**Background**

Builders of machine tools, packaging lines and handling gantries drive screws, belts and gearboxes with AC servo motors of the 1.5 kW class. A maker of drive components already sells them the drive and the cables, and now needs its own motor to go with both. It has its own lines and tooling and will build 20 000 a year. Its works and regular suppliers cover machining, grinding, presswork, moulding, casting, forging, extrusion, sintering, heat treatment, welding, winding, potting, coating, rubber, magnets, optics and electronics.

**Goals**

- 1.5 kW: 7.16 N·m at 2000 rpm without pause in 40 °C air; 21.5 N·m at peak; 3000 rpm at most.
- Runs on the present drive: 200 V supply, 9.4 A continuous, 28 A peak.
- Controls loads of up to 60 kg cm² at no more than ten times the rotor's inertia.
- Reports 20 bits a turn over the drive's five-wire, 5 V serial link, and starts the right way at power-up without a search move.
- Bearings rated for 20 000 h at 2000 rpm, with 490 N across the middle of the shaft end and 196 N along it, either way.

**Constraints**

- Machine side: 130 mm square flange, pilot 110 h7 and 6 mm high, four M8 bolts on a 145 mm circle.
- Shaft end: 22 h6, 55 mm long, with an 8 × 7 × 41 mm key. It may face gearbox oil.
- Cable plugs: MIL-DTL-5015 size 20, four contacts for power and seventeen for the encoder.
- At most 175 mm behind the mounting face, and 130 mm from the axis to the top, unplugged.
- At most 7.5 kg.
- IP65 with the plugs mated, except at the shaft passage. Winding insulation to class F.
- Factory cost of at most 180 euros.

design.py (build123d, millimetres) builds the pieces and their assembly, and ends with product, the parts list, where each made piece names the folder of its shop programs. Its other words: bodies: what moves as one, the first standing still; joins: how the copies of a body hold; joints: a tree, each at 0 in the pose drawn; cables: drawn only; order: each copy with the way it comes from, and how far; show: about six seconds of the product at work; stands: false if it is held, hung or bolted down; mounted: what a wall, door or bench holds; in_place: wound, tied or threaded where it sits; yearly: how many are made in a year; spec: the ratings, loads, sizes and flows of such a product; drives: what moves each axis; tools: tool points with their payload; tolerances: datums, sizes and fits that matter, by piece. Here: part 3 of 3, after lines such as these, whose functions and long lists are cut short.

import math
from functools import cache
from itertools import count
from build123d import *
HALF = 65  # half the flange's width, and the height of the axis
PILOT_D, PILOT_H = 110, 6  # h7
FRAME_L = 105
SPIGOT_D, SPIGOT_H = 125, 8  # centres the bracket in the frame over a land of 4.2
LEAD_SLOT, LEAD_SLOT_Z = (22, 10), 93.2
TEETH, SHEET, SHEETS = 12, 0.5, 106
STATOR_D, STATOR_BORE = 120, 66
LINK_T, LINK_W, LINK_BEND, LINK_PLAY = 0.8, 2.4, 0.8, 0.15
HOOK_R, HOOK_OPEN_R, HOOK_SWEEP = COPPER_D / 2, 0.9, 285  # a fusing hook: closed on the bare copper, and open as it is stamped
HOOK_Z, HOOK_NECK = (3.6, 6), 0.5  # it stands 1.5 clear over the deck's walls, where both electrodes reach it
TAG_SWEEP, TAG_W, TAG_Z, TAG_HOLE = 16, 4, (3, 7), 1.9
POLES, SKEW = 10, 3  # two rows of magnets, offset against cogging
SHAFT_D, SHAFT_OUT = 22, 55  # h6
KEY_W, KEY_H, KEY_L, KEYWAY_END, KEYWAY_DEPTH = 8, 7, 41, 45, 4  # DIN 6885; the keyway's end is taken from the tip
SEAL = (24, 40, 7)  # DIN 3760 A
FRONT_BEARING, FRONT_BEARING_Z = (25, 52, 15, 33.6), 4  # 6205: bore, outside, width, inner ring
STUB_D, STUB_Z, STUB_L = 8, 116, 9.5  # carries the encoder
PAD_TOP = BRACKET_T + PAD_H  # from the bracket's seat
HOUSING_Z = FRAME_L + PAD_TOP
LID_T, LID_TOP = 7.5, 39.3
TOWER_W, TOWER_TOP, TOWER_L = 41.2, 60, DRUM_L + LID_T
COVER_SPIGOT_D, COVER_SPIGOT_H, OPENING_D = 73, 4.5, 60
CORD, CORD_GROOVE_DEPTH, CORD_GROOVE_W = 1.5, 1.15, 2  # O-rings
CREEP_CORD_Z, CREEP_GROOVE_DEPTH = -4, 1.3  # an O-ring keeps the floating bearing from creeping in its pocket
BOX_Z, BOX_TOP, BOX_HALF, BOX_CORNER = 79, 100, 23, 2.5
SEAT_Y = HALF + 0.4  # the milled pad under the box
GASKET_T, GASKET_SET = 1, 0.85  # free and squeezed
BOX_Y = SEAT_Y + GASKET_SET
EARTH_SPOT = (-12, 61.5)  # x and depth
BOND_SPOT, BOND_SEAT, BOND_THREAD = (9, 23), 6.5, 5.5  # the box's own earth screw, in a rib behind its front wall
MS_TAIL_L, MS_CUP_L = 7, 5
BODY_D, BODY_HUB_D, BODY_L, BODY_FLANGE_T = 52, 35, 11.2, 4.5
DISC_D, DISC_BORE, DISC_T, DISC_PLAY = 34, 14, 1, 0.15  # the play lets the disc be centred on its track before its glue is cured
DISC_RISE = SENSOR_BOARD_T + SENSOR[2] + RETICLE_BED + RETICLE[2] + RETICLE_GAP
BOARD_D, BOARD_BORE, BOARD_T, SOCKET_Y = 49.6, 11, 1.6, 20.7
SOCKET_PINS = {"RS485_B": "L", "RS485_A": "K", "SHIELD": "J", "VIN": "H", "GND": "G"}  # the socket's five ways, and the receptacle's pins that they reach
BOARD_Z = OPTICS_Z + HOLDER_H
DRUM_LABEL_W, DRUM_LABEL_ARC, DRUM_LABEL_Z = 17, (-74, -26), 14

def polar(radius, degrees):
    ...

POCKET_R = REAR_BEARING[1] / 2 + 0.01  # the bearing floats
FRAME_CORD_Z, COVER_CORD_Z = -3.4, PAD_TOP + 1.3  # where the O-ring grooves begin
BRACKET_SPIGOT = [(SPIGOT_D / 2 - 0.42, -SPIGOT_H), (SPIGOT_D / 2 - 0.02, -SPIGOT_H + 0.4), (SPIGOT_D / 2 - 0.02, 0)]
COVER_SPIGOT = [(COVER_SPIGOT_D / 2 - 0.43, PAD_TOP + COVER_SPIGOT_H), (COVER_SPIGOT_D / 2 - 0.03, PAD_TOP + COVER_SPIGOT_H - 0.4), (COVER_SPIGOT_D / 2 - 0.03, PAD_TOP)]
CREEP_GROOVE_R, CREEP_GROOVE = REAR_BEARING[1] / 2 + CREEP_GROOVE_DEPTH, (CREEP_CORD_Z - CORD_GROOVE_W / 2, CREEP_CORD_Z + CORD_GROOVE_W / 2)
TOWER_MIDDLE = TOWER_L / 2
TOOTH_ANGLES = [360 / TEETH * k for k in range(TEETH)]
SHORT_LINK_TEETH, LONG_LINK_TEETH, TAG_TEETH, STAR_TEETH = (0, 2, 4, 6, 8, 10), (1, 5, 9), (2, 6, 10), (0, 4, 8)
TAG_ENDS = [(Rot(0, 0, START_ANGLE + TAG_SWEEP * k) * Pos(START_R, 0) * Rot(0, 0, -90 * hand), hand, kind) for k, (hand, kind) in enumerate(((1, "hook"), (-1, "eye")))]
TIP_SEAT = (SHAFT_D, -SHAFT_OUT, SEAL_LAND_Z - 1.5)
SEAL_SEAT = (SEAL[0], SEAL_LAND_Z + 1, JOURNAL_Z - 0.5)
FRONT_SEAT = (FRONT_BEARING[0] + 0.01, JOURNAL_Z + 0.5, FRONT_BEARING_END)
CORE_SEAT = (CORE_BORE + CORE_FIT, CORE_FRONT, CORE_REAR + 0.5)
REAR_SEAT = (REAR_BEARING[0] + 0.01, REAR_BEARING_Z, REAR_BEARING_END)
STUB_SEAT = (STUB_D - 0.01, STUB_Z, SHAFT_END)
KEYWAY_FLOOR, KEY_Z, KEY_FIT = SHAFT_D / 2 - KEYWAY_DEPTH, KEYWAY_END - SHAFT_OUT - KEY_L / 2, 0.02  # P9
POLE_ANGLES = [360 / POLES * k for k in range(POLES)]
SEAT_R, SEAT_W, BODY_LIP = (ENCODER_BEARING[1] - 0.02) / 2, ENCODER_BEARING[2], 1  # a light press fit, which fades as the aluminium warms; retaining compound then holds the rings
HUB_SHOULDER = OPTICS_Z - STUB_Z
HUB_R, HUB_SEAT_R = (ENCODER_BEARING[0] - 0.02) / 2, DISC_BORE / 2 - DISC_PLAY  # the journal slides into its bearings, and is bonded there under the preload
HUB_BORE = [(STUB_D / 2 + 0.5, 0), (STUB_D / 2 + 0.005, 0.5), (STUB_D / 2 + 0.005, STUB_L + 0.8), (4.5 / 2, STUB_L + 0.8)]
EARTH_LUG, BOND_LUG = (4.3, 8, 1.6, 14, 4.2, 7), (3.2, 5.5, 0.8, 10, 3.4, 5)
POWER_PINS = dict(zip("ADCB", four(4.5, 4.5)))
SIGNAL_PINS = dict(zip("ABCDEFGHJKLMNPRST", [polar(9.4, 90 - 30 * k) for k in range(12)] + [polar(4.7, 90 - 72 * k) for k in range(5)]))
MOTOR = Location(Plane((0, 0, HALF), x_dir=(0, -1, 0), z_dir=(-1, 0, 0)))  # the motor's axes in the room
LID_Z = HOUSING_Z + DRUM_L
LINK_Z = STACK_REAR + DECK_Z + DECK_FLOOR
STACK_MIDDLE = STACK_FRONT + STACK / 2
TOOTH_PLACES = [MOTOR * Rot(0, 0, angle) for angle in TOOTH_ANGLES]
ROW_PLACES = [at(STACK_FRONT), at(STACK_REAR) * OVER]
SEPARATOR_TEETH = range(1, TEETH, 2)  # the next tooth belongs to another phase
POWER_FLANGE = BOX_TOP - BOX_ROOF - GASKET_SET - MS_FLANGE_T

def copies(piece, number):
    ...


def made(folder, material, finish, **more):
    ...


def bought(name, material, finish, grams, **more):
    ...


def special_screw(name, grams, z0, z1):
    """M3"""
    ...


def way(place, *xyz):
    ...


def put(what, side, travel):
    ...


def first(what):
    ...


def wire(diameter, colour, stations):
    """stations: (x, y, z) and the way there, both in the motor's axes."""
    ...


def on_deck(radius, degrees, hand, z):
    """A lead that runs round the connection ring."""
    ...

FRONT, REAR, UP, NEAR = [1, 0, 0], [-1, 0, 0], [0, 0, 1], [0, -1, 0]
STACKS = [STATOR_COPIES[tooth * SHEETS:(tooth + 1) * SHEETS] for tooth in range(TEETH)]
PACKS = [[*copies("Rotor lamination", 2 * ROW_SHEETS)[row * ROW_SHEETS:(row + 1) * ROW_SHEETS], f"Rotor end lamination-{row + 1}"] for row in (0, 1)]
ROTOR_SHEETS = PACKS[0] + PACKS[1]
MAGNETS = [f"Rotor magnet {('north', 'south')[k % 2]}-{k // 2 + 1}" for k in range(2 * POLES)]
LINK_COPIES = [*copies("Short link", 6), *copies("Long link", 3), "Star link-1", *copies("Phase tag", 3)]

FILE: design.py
SPIGOT_LAND = [BRACKET_SPIGOT[-1][0], 0, (FRAME_CORD_Z - SPIGOT_H) / 2]
BLACK, GREY, SCREW = "#141416 paint", "#3b3d41 paint", "blackened steel"

# Power rail: the drive's inverter, 107 V three-phase, 9.4 A rated and 28 A peak, on pins A (U), B (V) and C (W) of the power receptacle;
#   a 2 mm2 PTFE lead runs from each pin to its phase tag, and four coils in series from there to the star link (0.2 ohm a phase).
#   Pin D earths the receptacle's shell; from it a 2 mm2 lead runs to the lug on the frame, and a 1.5 mm2 lead to the lug in the box.
# Encoder rail: 5 V, 0.1 A from the drive, on pins H (5 V) and G (0 V) of the encoder receptacle; K and L carry the RS-485 pair and J the shield.
#   Five wires reach the encoder board's socket; the board feeds the LED, and the sensor board through the header.
#   Sine, cosine, index and three pole signals (U, V, W) come back through the header, so the rotor's angle is known within 30 electrical degrees at power-up.
# The motor has no brake, fan or thermistor. Overload protection and the stop circuit (safe torque off) are in the drive.
LEAD_Z, CUP_Y, RISE = LINK_Z + sum(TAG_Z) / 2, POWER_FLANGE - MS_TAIL_L - MS_CUP_L + 1, (0, 1, 0)


def at_tag(k, hand):
    place = Pos(0, 0, LEAD_Z) * Rot(0, 0, TOOTH_ANGLES[TAG_TEETH[k]]) * TAG_ENDS[1][0]
    return tuple((place * Pos(-HOOK_R - LINK_T / 2 + hand * 0.4, HOOK_NECK + LINK_W - TAG_W / 2)).position), way(place, hand, 0, 0)


def at_cup(pin):
    x, y = POWER_PINS[pin]
    return (x, CUP_Y, BOX_Z - y), RISE


def in_box(x, y, z, degrees, climb=0):
    """A lead's service loop, which lets the box be lifted for soldering; degrees: 0 to the right, 90 toward the flange."""
    across, ahead = polar(1, degrees)
    return (x, y, z), (across, climb, -ahead)


def through_grommet(x):
    return [((x, 57.5, LEAD_Z - 1.2), (0, 1, -0.3)), ((x, SEAT_Y - 1, LEAD_SLOT_Z + 1.2), (0, 1, -0.25))]


def harness_wire(k, pin, colour):
    """The five wires leave the plug side by side, and their row makes a quarter turn on its way up the tower."""
    x, (pin_x, pin_y), z = (2 - k) * 1.25, SIGNAL_PINS[pin], BOARD_Z + BOARD_T + 2
    cup = (pin_x, TOWER_TOP + GASKET_SET - MS_TAIL_L - MS_CUP_L + 1, HOUSING_Z + TOWER_MIDDLE - pin_y)
    return wire(0.9, colour, [((x, SOCKET_Y + 4.5, z), RISE), ((x, 31, z - 3.5), (0, 1, -1.2)), ((-5, 37, z - 11 - 1.5 * x), (-0.3, 1, 0)), (cup, RISE)])


product = {
    "name": "AC servo motor",
    "yearly": 20000,
    "pieces": {
        "Frame": made("frame", "aluminium A380", BLACK),
        "Rear bracket": made("rear_bracket", "aluminium A380", BLACK),
        "Encoder housing": made("encoder_housing", "aluminium A380", GREY),
        "Encoder lid": made("encoder_lid", "aluminium A380", GREY),
        "Connector box": made("connector_box", "aluminium A380", GREY),
        "Stator lamination": made("stator_lamination", "electrical steel M400-50A", "steel"),
        "Stator end lamination": made("stator_end_lamination", "electrical steel M400-50A", "steel"),
        "Stator pin lamination": made("stator_pin_lamination", "electrical steel M400-50A", "steel"),
        "Tooth end cap": made("tooth_end_cap", "PBT-GF30 V0", "black plastic"),
        "Slot liner": made("slot_liner", "PET", "#e8e2cf plastic", flexible=True),  # a class F polyester laminate
        "Phase separator": made("phase_separator", "PET", "#e8e2cf plastic", flexible=True),  # the same laminate
        "Stator coil": made("stator_coil", "copper", "copper", flexible=True),  # grade 2 enamelled wire, class H; the enamel is drawn as part of the copper
        "Retaining ring": made("retaining_ring", "PBT-GF30 V0", "black plastic"),
        "Connection ring": made("connection_ring", "PBT-GF30 V0", "black plastic"),
        "Short link": made("short_link", "copper", "tin", set=True),
        "Long link": made("long_link", "copper", "tin", set=True),
        "Star link": made("star_link", "copper", "tin", set=True),
        "Phase tag": made("phase_tag", "copper", "tin", set=True),
        "Shaft": made("shaft", "steel C45", "bright steel"),
        "Rotor lamination": made("rotor_lamination", "electrical steel M400-50A", "steel"),
        "Rotor end lamination": made("rotor_end_lamination", "electrical steel M400-50A", "steel"),
        "Balance ring": made("balance_ring", "brass C260", "brass"),
        "Bearing retainer": made("bearing_retainer", "steel C45", "zinc steel"),
        "Nut plate": made("nut_plate", "steel DC01", "zinc steel"),
        "Box gasket": made("box_gasket", "rubber NBR", "black rubber"),
        "Encoder spring mount": made("encoder_spring_mount", "stainless spring steel 301", "stainless steel", flexible=True),
        "Encoder body": made("encoder_body", "aluminium 6061-T6", "aluminium"),
        "Encoder shaft": made("encoder_shaft", "stainless steel 303", "stainless steel"),
        "Holder ring": made("holder_ring", "PBT-GF30 V0", "black plastic"),
        "Sensor board": made("sensor_board", "FR4", "green plastic"),
        "Encoder board": made("encoder_board", "FR4", "green plastic"),
        "Nameplate": made("nameplate", "PET", "#d5d5d8 plastic"),
        "Warning label": made("warning_label", "PET", "#e3c81e plastic"),
        "Lid label": made("lid_label", "PET", "white plastic"),
        "Drum label": made("drum_label", "PET", "#d5d5d8 plastic"),
        "Rotor magnet north": bought("NdFeB arc magnet N48SH, 16.4 x 5 x 26.5, nickel plated, north pole on the crown", "neodymium", "nickel", 13.2),
        "Rotor magnet south": bought("NdFeB arc magnet N48SH, 16.4 x 5 x 26.5, nickel plated, south pole on the crown", "neodymium", "nickel", 13.2),
        "Magnet band": bought("aramid roving, epoxy-wet, wound 0.3 thick", "aramid and epoxy", "#c9a227 plastic", 7, flexible=True),  # bought as roving and wound on here
        "Key": bought("parallel key DIN6885 A 8 x 7 x 41, steel C45", "steel C45", "bright steel", 17.2),
        "Front bearing inner ring": {"bought": "BEARING 6205"},
        "Front bearing outer ring": {"bought": "BEARING 6205"},
        "Rear bearing inner ring": {"bought": "BEARING 6204"},
        "Rear bearing outer ring": {"bought": "BEARING 6204"},
        "Encoder bearing inner ring": {"bought": "BEARING 6801"},
        "Encoder bearing outer ring": {"bought": "BEARING 6801"},
        "Circlip": bought("shaft circlip DIN 471 25 x 1.2, groove 23.9 x 1.3", "spring steel", "blackened spring steel", 1.8, flexible=True),
        "Wave washer": bought("wave spring washer for bearing 6204, 46.6 x 39.2 x 0.6, 3.3 free, 90 N at 2.2", "spring steel", "bright steel", 2.3, flexible=True),
        "Encoder circlip": bought("shaft circlip DIN 471 12 x 1, groove 11.5 x 1.1", "spring steel", "blackened spring steel", 0.5, flexible=True),
        "Encoder wave washer": bought("wave spring washer 12.2 x 14.9 x 0.2, 1.4 free, 17 N at 0.8", "spring steel", "bright steel", 0.1, flexible=True),
        "Oil seal": bought("rotary shaft seal 24 x 40 x 7, type A, nbr", "rubber", "black rubber", 12),
        "Frame O-ring": {"bought": "ORING 122.5x1.5"},
        "Housing O-ring": {"bought": "ORING 70.5x1.5"},
        "Bearing O-ring": {"bought": "ORING 46.7x1.5"},
        "Lid O-ring": {"bought": "ORING 63.3x1.5"},
        "Power receptacle": bought("JL04V-2E20-4PE box receptacle, 4 pins, 23 A, 500 V, IP67", "aluminium, resin insert", "#1c1c1c paint", 38),
        "Power pin": bought("JL04V-2E20-4PE box receptacle, 4 pins, 23 A, 500 V, IP67", "brass", "silver", 1.2),
        "Encoder receptacle": bought("N/MS3102A20-29P box receptacle, 17 pins, 13 A, IP65 when mated", "aluminium, resin insert", "#1c1c1c paint", 37),
        "Signal pin": bought("N/MS3102A20-29P box receptacle, 17 pins, 13 A, IP65 when mated", "brass", "gold", 0.5),
        "Receptacle gasket": bought("MIL-DTL-5015 flange gasket, size 20, 1 thick, nbr", "rubber NBR", "black rubber", 0.7),
        "Lead grommet": bought("oval silicone grommet for a 22 x 10 slot, 4 mm panel, 180 C", "silicone", "black rubber", 0.5, flexible=True),
        "Earth lug": bought("bare ring terminal 2.5 mm2, M4", "copper, tinned", "tin", 1.2),
        "Earth washer": {"bought": "ISO7089 M4"},
        "Earth spring washer": bought("spring lock washer M4, DIN 127 B, 4.1 x 7.6 x 0.9", "spring steel", "zinc steel", 0.2),
        "Box earth lug": bought("bare ring terminal 1.5 mm2, M3", "copper, tinned", "tin", 0.5),
        "Box earth spring washer": bought("spring lock washer M3, DIN 127 B, 3.1 x 6.2 x 0.8", "spring steel", "zinc steel", 0.1),
        "Stator pin": {"bought": "ISO2338 4x6"},
        "Code disc": bought("chrome-on-glass code disc 34 x 14 x 1: 2048 lines, index, and U, V, W tracks for 10 poles", "glass", "clear", 1.9),
        "Reticle": bought("chrome-on-glass reticle 4 x 4.6 x 0.3: slits at 44.5 um pitch for sine and cosine, windows for index, U, V, W", "glass", "clear", 0.014),
        "Reticle adhesive": bought("clear UV-curing epoxy resin for optics, low shrinkage, 125 C", "epoxy", "clear", 0.01),
        "Encoder sensor": bought("encoder photodiode array, 3.3 V, clear DFN-12: amplified sine and cosine, comparators for index, U, V, W", "epoxy", "clear", 0.04),
        "Encoder LED": bought("point-source infrared LED with collimating lens, TO-46, 850 nm, 20 mA, 4 mm beam within 2 degrees", "steel, glass", "nickel", 0.3),
        "Board header": bought("board stacking pin header 1 x 8, 1.27 mm pitch", "brass, LCP", "black plastic", 0.2),
        "Board socket": bought("pin header, female 1x8, 1.27 mm pitch, 4.3 mm high", "brass, LCP", "black plastic", 0.2),
        "Harness socket": bought("JST GH socket SM05B-GHS-TB, 5 ways, 1 A", "PA9T", "#e9e4d2 plastic", 0.2),
        "Harness plug": bought("JST GH plug GHR-05V-S, 5 ways, 1 A", "PBT", "white plastic", 0.1),
        "Power receptacle tape": bought("crepe paper packing tape, 50 mm", "paper", "#e8cf98 paper", 0.4),
        "Encoder receptacle tape": bought("crepe paper packing tape, 50 mm wide", "paper", "#e8cf98 paper", 0.4),
        "Bracket screw, thread lock": {"bought": "ISO4762 M5x20", "finish": SCREW},
        "Bracket washer": {"bought": "ISO7089 M5", "finish": SCREW},
        "Housing screw, thread lock": {"bought": "ISO4762 M4x10", "finish": SCREW},
        "Centre screw, thread lock": {"bought": "ISO4762 M4x16", "finish": SCREW},
        "Lid screw, thread lock": {"bought": "ISO7045 M3x12", "finish": SCREW},
        "Encoder receptacle screw, thread lock": {"bought": "ISO7045 M3x10", "finish": SCREW},
        "Earth screw": {"bought": "ISO7045 M4x8"},
        "Box earth screw": {"bought": "ISO7045 M3x6"},
        "Mount screw, thread lock": {"bought": "ISO7045 M3x6"},
        "Sensor board screw, thread lock": {"bought": "ISO7045 M2x5"},
        "Encoder board screw, thread lock": {"bought": "ISO7045 M3x16"},
        # these three pass through the enclosure's wall; the O-ring in each head's underside is squeezed flush and drawn as part of the head
        "Retainer screw, thread lock": special_screw("socket cap sealing screw with O-ring, M3, 20 long", 1.4, 0, -20),
        "Box screw, thread lock": special_screw("pan head sealing screw with O-ring, M3, 40 long", 2.3, 0, -40),
        "Power receptacle screw, thread lock": special_screw("countersunk socket sealing screw with O-ring, M3, 10 long", 0.6, -2, -10),
    },
    "bodies": {
        "stator": ["Frame-1"],
        "rotor": ["Shaft-1", "Key-1", *ROTOR_SHEETS, *MAGNETS, *copies("Magnet band", 2), *copies("Balance ring", 2), "Circlip-1", "Front bearing inner ring-1",
                  "Rear bearing inner ring-1", "Encoder shaft-1", *copies("Encoder bearing inner ring", 2), "Encoder wave washer-1", "Encoder circlip-1", "Code disc-1", "Centre screw, thread lock-1"],
    },
    "joints": [{"name": "shaft", "type": "hinge", "on": "stator", "moves": "rotor", "at": [0, 0, HALF], "axis": FRONT}],
    "drives": [{"joint": "shaft", "by": ["Stator coil-1", "Rotor magnet north-1"], "rated": 7.16, "peak": 21.5, "speed": 18000, "brake": False}],
    "tools": [{"on": "Shaft-1", "at": [SHAFT_OUT / 2, 0, HALF], "payload_kg": 50}],
    "joins": [
        # a laser seam runs down the back of each pack; short ones on the outside, clear of the end caps, join the teeth into one ring
        *[[a, b, "weld"] for stack in STACKS for a, b in zip(stack, stack[1:])],
        *[[STACKS[tooth - 1][k], STACKS[tooth][k], "weld"] for tooth in range(TEETH) for k in (SHEETS // 5, -SHEETS // 5)],
        [STACKS[0][SHEETS // 2], "Frame-1", "press"],
        *[[stack[SHEETS // 4], "Frame-1", "glue"] for stack in STACKS[::2]],
        ["Stator pin-1", "Frame-1", "press"],

        *[[f"Tooth end cap-{2 * tooth + 1 + end}", stack[-end], "press"] for tooth, stack in enumerate(STACKS) for end in (0, 1)],
        *[[f"Stator coil-{tooth + 1}", f"Tooth end cap-{2 * tooth + 1 + end}", "glue"] for tooth in range(TEETH) for end in (0, 1)],  # impregnating varnish
        *[[f"Slot liner-{2 * tooth + 1 + side}", stack[SHEETS // 2], "glue"] for tooth, stack in enumerate(STACKS) for side in (0, 1)],  # impregnating varnish
        *[[f"Phase separator-{k + 1}", f"Stator coil-{(tooth + 1) % TEETH + 1}", "glue"] for k, tooth in enumerate(SEPARATOR_TEETH)],  # impregnating varnish
        *[[name, "Connection ring-1", "glue"] for name in LINK_COPIES],  # impregnating varnish
        *[[ring, stack[k], "press"] for ring, k in (("Retaining ring-1", 0), ("Connection ring-1", -1)) for stack in STACKS],
        # the coils' ends are stripped; two electrodes close each hook on its wire and fuse it there
        *[[f"Short link-{k + 1}", f"Stator coil-{tooth + 1 + step}", "crimp"] for k, tooth in enumerate(SHORT_LINK_TEETH) for step in (0, 1)],
        *[[f"Long link-{k + 1}", f"Stator coil-{(tooth + step) % TEETH + 1}", "crimp"] for k, tooth in enumerate(LONG_LINK_TEETH) for step in (0, 6)],
        *[["Star link-1", f"Stator coil-{tooth + 1}", "crimp"] for tooth in STAR_TEETH],
        *[[f"Phase tag-{k + 1}", f"Stator coil-{tooth + 1}", "crimp"] for k, tooth in enumerate(TAG_TEETH)],
        *[[sheet, "Shaft-1", "press"] for sheet in ROTOR_SHEETS + copies("Balance ring", 2)],
        # each magnet clings to its flat and is also glued to it, over all sheets of its row, with the epoxy that bonds it to balance ring and band
        *[[magnet, PACKS[k // POLES][SHEETS // 4], "magnet"] for k, magnet in enumerate(MAGNETS)],
        *[[magnet, f"{piece}-{k // POLES + 1}", "glue"] for k, magnet in enumerate(MAGNETS) for piece in ("Balance ring", "Magnet band")],
        ["Key-1", "Shaft-1", "press"], ["Front bearing inner ring-1", "Shaft-1", "press"], ["Rear bearing inner ring-1", "Shaft-1", "press"], ["Oil seal-1", "Frame-1", "press"],
        *[[ring, "Encoder shaft-1", "glue"] for ring in copies("Encoder bearing inner ring", 2)],  # retaining compound, cured under the wave washer's load
        *[[ring, "Encoder body-1", "press"] for ring in copies("Encoder bearing outer ring", 2)],  # pressed in wet with retaining compound for 150 C
        # cured by ultraviolet light once they are aligned
        ["Code disc-1", "Encoder shaft-1", "glue"], ["Reticle adhesive-1", "Encoder sensor-1", "glue"], ["Reticle-1", "Reticle adhesive-1", "glue"],
        ["Encoder sensor-1", "Sensor board-1", "solder"], ["Board header-1", "Sensor board-1", "solder"], ["Board socket-1", "Encoder board-1", "solder"],
        ["Encoder LED-1", "Encoder board-1", "solder"], ["Harness socket-1", "Encoder board-1", "solder"],
        ["Harness plug-1", "Harness socket-1", "press"],  # held by its contacts and its own latch
        ["Nameplate-1", "Frame-1", "glue"], ["Warning label-1", "Frame-1", "glue"], ["Lid label-1", "Encoder lid-1", "glue"], ["Drum label-1", "Encoder housing-1", "glue"],
        ["Power receptacle tape-1", "Power receptacle-1", "glue"], ["Encoder receptacle tape-1", "Encoder receptacle-1", "glue"],
    ],
    "cables": [
        wire(2.6, "red", [at_tag(2, 1), on_deck(47.6, 68, 1, LEAD_Z), *through_grommet(5.5),
                          in_box(11, 73.5, 89.5, 40, 0.6), in_box(18.5, 76, 75, 90), in_box(18.5, 75.5, 70, 90, -0.1), in_box(10.5, 74.5, 61.5, 180), in_box(3, 75.5, 69, 270, 0.3), at_cup("A")]),
        wire(2.6, "white", [at_tag(0, -1), on_deck(46, 150, -1, LEAD_Z), on_deck(44.5, 103, -1, LEAD_Z), *through_grommet(-1.5),
                            in_box(-6.5, 73.5, 90, 135, 0.5), in_box(-18.5, 76.5, 77, 100), in_box(-14, 76, 66, 35, -0.1), in_box(-3.5, 74, 65, 335, -0.2), in_box(4.5, 74, 78, 275, 0.5), at_cup("B")]),
        wire(2.6, "black", [at_tag(1, 1), on_deck(46.5, 310, 1, LEAD_Z), on_deck(44, 345, 1, LEAD_Z), on_deck(43.5, 25, 1, LEAD_Z), on_deck(43.5, 68, 1, LEAD_Z), *through_grommet(2),
                            in_box(5.5, 72, 89, 55, 0.4), in_box(9, 68, 71.5, 120, -0.3), in_box(-7, 67.5, 66, 205), in_box(-13, 69, 74.5, 265, 0.3), in_box(-9.5, 73.5, 82, 330, 0.6), at_cup("C")]),
        wire(2.6, "green", [((EARTH_SPOT[0] + EARTH_LUG[3] - 1, SEAT_Y + EARTH_LUG[4] / 2, EARTH_SPOT[1]), (1, 0, 0)),
                            in_box(17.5, 67.5, 73, 275), in_box(9, 67.5, 85, 195), in_box(-3, 71, 81, 125, 0.6), at_cup("D")]),
        wire(2.2, "green", [((BOND_SPOT[0], BOX_Y + BOND_SEAT - BOND_LUG[4] / 2, BOX_Z - BOND_SPOT[1] + BOND_LUG[3] - 1), (-0.05, 0, 1)), in_box(6.5, 70, 70.5, 225, -0.3), in_box(0.5, 71, 74.5, 200, 0.6), at_cup("D")]),
        *[harness_wire(k, pin, colour) for k, (pin, colour) in enumerate(zip(SOCKET_PINS.values(), ("purple", "blue", "green", "red", "black")))],
    ],
    "order": [
        # the dies stack and interlock the sheets, so that twelve tooth packs and two rotor packs come to the line
        *[{"group": f"tooth pack {tooth + 1}", "steps": [first(stack[0]), *[put(sheet, REAR, 5) for sheet in stack[1:]]]} for tooth, stack in enumerate(STACKS)],
        *[{"group": f"rotor pack {row + 1}", "steps": [first(pack[0]), *[put(sheet, (REAR, FRONT)[row], 5) for sheet in pack[1:]]]} for row, pack in enumerate(PACKS)],
        *[{"group": f"tooth {tooth + 1}", "steps": [
            first(f"@tooth pack {tooth + 1}"),
            put(f"Tooth end cap-{2 * tooth + 1}", FRONT, 10), put(f"Tooth end cap-{2 * tooth + 2}", REAR, 10),
            *[put(f"Slot liner-{2 * tooth + 1 + side}", way(TOOTH_PLACES[tooth], 1 - 2 * side, 0, 0), 15) for side in (0, 1)],
            {"put": [f"Stator coil-{tooth + 1}"], "in_place": "wound"}]} for tooth in range(TEETH)],
        {"group": "stator", "steps": [
            first("@tooth 1"), *[put(f"@tooth {tooth + 1}", REAR, 85) for tooth in range(1, TEETH)],
            put(copies("Phase separator", len(SEPARATOR_TEETH)), REAR, 85), put("Retaining ring-1", FRONT, 20), put("Connection ring-1", REAR, 25), put(LINK_COPIES, REAR, 12)]},
        {"group": "rotor", "steps": [
            first("Shaft-1"), put("Balance ring-1", REAR, 110), put("@rotor pack 1", REAR, 110), put("@rotor pack 2", REAR, 85),
            *[put(magnet, way(ROW_PLACES[k // POLES], *polar(1, 90 + SKEW / 2 + POLE_ANGLES[k % POLES]), 0), 10) for k, magnet in enumerate(MAGNETS)],
            {"put": ["Magnet band-1"], "in_place": "wound"}, {"put": ["Magnet band-2"], "in_place": "wound"},
            put("Balance ring-2", REAR, 55), put(["Rear bearing inner ring-1", "Rear bearing outer ring-1"], REAR, 35)]},
        {"group": "bracket", "steps": [first("Rear bracket-1"), put("Frame O-ring-1", FRONT, 15), put("Housing O-ring-1", REAR, 10), put("Wave washer-1", FRONT, 25), put("Bearing O-ring-1", FRONT, 15)]},
        {"group": "box", "steps": [
            first("Connector box-1"), put("Receptacle gasket-1", [0, 0, -1], 40), put(["Power receptacle-1", *copies("Power pin", 4)], [0, 0, -1], 55),
            put("Nut plate-1", [0, 0, -1], 35), put(copies("Power receptacle screw, thread lock", 4), UP, 12),
            *[put(f"Box earth {piece}-1", [0, 0, -1], 15) for piece in ("lug", "spring washer", "screw")]]},
        {"group": "main board", "steps": [first("Encoder board-1"), put("Harness socket-1", REAR, 10), put("Encoder LED-1", FRONT, 10), put("Board socket-1", FRONT, 10)]},
        {"group": "sensor", "steps": [first("Sensor board-1"), put("Encoder sensor-1", REAR, 10), put("Board header-1", REAR, 10)]},
        {"group": "encoder", "steps": [
            # the bearings are pressed in by their outer rings; the shaft then slides in, so that no pressing force crosses the balls
            first("Encoder body-1"), put(["Encoder bearing inner ring-1", "Encoder bearing outer ring-1"], FRONT, 10),
            put(["Encoder bearing inner ring-2", "Encoder bearing outer ring-2"], REAR, 10),
            put("Encoder shaft-1", REAR, 25), put("Encoder wave washer-1", FRONT, 10), put("Encoder circlip-1", FRONT, 10),
            put("@sensor", REAR, 15), put(copies("Sensor board screw, thread lock", 2), REAR, 20),
            # under a microscope the reticle is set to the spindle's axis and to the height of the disc's seat, and the disc is centred within 2 um as it turns
            {"put": ["Reticle adhesive-1"], "in_place": "poured"}, put("Reticle-1", REAR, 10), put("Code disc-1", REAR, 15),
            put("Holder ring-1", REAR, 20), put("@main board", REAR, 15), put(copies("Encoder board screw, thread lock", 3), REAR, 25),
            put("Encoder spring mount-1", FRONT, 10), put(copies("Mount screw, thread lock", 4)[2:], FRONT, 10)]},
        first("Frame-1"), put("@stator", REAR, 100), put("Stator pin-1", [0, 1, 0], 12), put("Lead grommet-1", UP, 10),
        # bearing and retainer go in through the empty stator; a sleeve through the seal's bore backs the inner ring while the rotor is pressed home
        put(["Front bearing inner ring-1", "Front bearing outer ring-1"], REAR, 110), put("Bearing retainer-1", REAR, 95), put(copies("Retainer screw, thread lock", 4), FRONT, 30),
        put("@rotor", REAR, 170), put("Circlip-1", FRONT, 65),
        put("@bracket", REAR, 35), put(copies("Bracket washer", 4), REAR, 10), put(copies("Bracket screw, thread lock", 4), REAR, 30), put("Oil seal-1", FRONT, 60), put("Key-1", UP, 10),
        put("Earth lug-1", UP, 10), put("Earth washer-1", UP, 10), put("Earth spring washer-1", UP, 10), put("Earth screw-1", UP, 15),
        put("Box gasket-1", UP, 10), put("@box", UP, 20), put(copies("Box screw, thread lock", 4), UP, 45),
        put("@encoder", REAR, 15), put(copies("Mount screw, thread lock", 2), REAR, 35),
        # phasing: direct current from U to V holds the rotor, the key turns the disc to the edge of its U track and holds it while the screw is tightened;
        # what error is left is measured against the back EMF and stored in the encoder's controller
        put("Centre screw, thread lock-1", REAR, 30),
        {"group": "housing", "steps": [first("Encoder housing-1"), put("Drum label-1", way(MOTOR, *polar(1, sum(DRUM_LABEL_ARC) / 2), 0), 10)]},
        put("@housing", REAR, 40), put(copies("Housing screw, thread lock", 4), REAR, 45),
        put("Receptacle gasket-2", UP, 10), put(["Encoder receptacle-1", *copies("Signal pin", 17)], UP, 20), put(copies("Encoder receptacle screw, thread lock", 4), UP, 35),
        {"put": ["Harness plug-1"], "path": [[0, 0, 3.5], [-20, 0, 0]]},  # hangs from the receptacle, and is plugged in through the lid's opening
        {"group": "lid", "steps": [first("Encoder lid-1"), put("Lid O-ring-1", FRONT, 5), put("Lid label-1", REAR, 5)]},
        put("@lid", REAR, 15), put(copies("Lid screw, thread lock", 5), REAR, 20),
        put(["Nameplate-1", "Warning label-1"], NEAR, 10),
        put(["Power receptacle tape-1", "Encoder receptacle tape-1"], UP, 25),
    ],
    "show": [{"move": {"shaft": 90}, "seconds": 1}, {"move": {"shaft": 1170}, "seconds": 2.5, "steady": True}, {"move": {"shaft": 990}, "seconds": 1}, {"move": {"shaft": 0}, "seconds": 2}],
    "tolerances": {
        "Frame": {"general": "ISO 2768-mK", "datums": [[HALF - 3, 0, 0], [PILOT_D / 2, 0, -PILOT_H / 2]], "features": [
            {"at": [PILOT_D / 2, 0, -PILOT_H / 2], "size": "h7"},
            {"at": [FRONT_BEARING[1] / 2, 0, FRONT_BEARING_Z + 5], "size": "H7", "position": 0.05, "ra": 1.6},
            {"at": [SEAL[1] / 2, 0, -PILOT_H / 2], "size": "H8", "position": 0.1, "ra": 1.6},
            {"at": [STATOR_D / 2, 0, STACK_MIDDLE], "size": [-0.035, 0], "position": 0.05},
            {"at": [SPIGOT_D / 2, 0, FRAME_L - 5], "size": "H7", "position": 0.05}]},
        "Rear bracket": {"general": "ISO 2768-mK", "datums": [[HALF - 1, 0, 0], SPIGOT_LAND], "features": [
            {"at": SPIGOT_LAND, "size": "js7"},
            {"at": [POCKET_R, 0, 0], "size": "JS7", "position": 0.03, "ra": 1.6},
            {"at": [COVER_SPIGOT[-1][0], 0, PAD_TOP + 0.7], "size": "js8"},
            {"at": [CREEP_GROOVE_R, 0, CREEP_CORD_Z], "size": "JS9"},
            *[{"at": [diameter / 2 - CORD_GROOVE_DEPTH, 0, z + CORD_GROOVE_W / 2], "size": "h9"} for diameter, z in ((SPIGOT_D, FRAME_CORD_Z), (COVER_SPIGOT_D, COVER_CORD_Z))]]},
        "Encoder housing": {"general": "ISO 2768-mK", "features": [{"at": [COVER_SPIGOT_D / 2, 0, COVER_SPIGOT_H / 2], "size": "H8", "ra": 1.6}]},
        "Shaft": {"general": "ISO 2768-mK", "features": [
            *[{"at": [diameter / 2, 0, (begin + end) / 2], "size": band, "ra": 0.4}
              for (diameter, begin, end), band in ((TIP_SEAT, "h6"), (SEAL_SEAT, "h9"), (FRONT_SEAT, "js6"), (CORE_SEAT, "js6"), (REAR_SEAT, "js6"), (STUB_SEAT, "js6"))],
            *[{"at": [side * (KEY_W - KEY_FIT) / 2, KEYWAY_FLOOR + 1, KEY_Z], "place": 0.018} for side in (1, -1)]]},  # the keyway's flanks; the cutter's offset is set to a P9 gauge
        "Encoder body": {"general": "ISO 2768-fH", "features": [
            {"at": [SEAT_R, 0, z], "size": "JS6", "position": 0.01, "ra": 0.8} for z in (SEAT_W / 2, BODY_L - SEAT_W / 2)]},
        "Encoder shaft": {"general": "ISO 2768-fH", "features": [
            {"at": [HUB_R, 0, HUB_SHOULDER / 2], "size": "js6", "ra": 0.8}, {"at": [HUB_BORE[1][0], 0, STUB_L / 2], "size": "JS7", "position": 0.01},
            {"at": [DISC_BORE / 2 + 1.5, 0, HUB_SHOULDER + DISC_RISE], "place": 0.02}]},
        "together": [["Frame", "Stator pin lamination"]],
    },
    "stands": False,
    "mounted": ["Frame-1"],
    # volts: the drive's supply; watts: what the motor takes in at 1.5 kW on the shaft
    "spec": {"grams": 6700, "size": [LID_Z + LID_T + SHAFT_OUT, 2 * HALF, HALF + 118], "volts": 200, "watts": 1700, "ip": 65, "rpm": 3000, "ambient": 40,
             "mates": [["Frame-1", "PCD 145"]],
             "loads": [{"on": "Shaft-1", "newtons": 490, "way": [0, 0, -1], "at": [SHAFT_OUT / 2, 0, HALF]}, {"on": "Shaft-1", "newtons": 196, "way": REAR, "at": [SHAFT_OUT, 0, HALF]},
                       {"joint": "shaft", "newton_metres": 21.5}]},
}
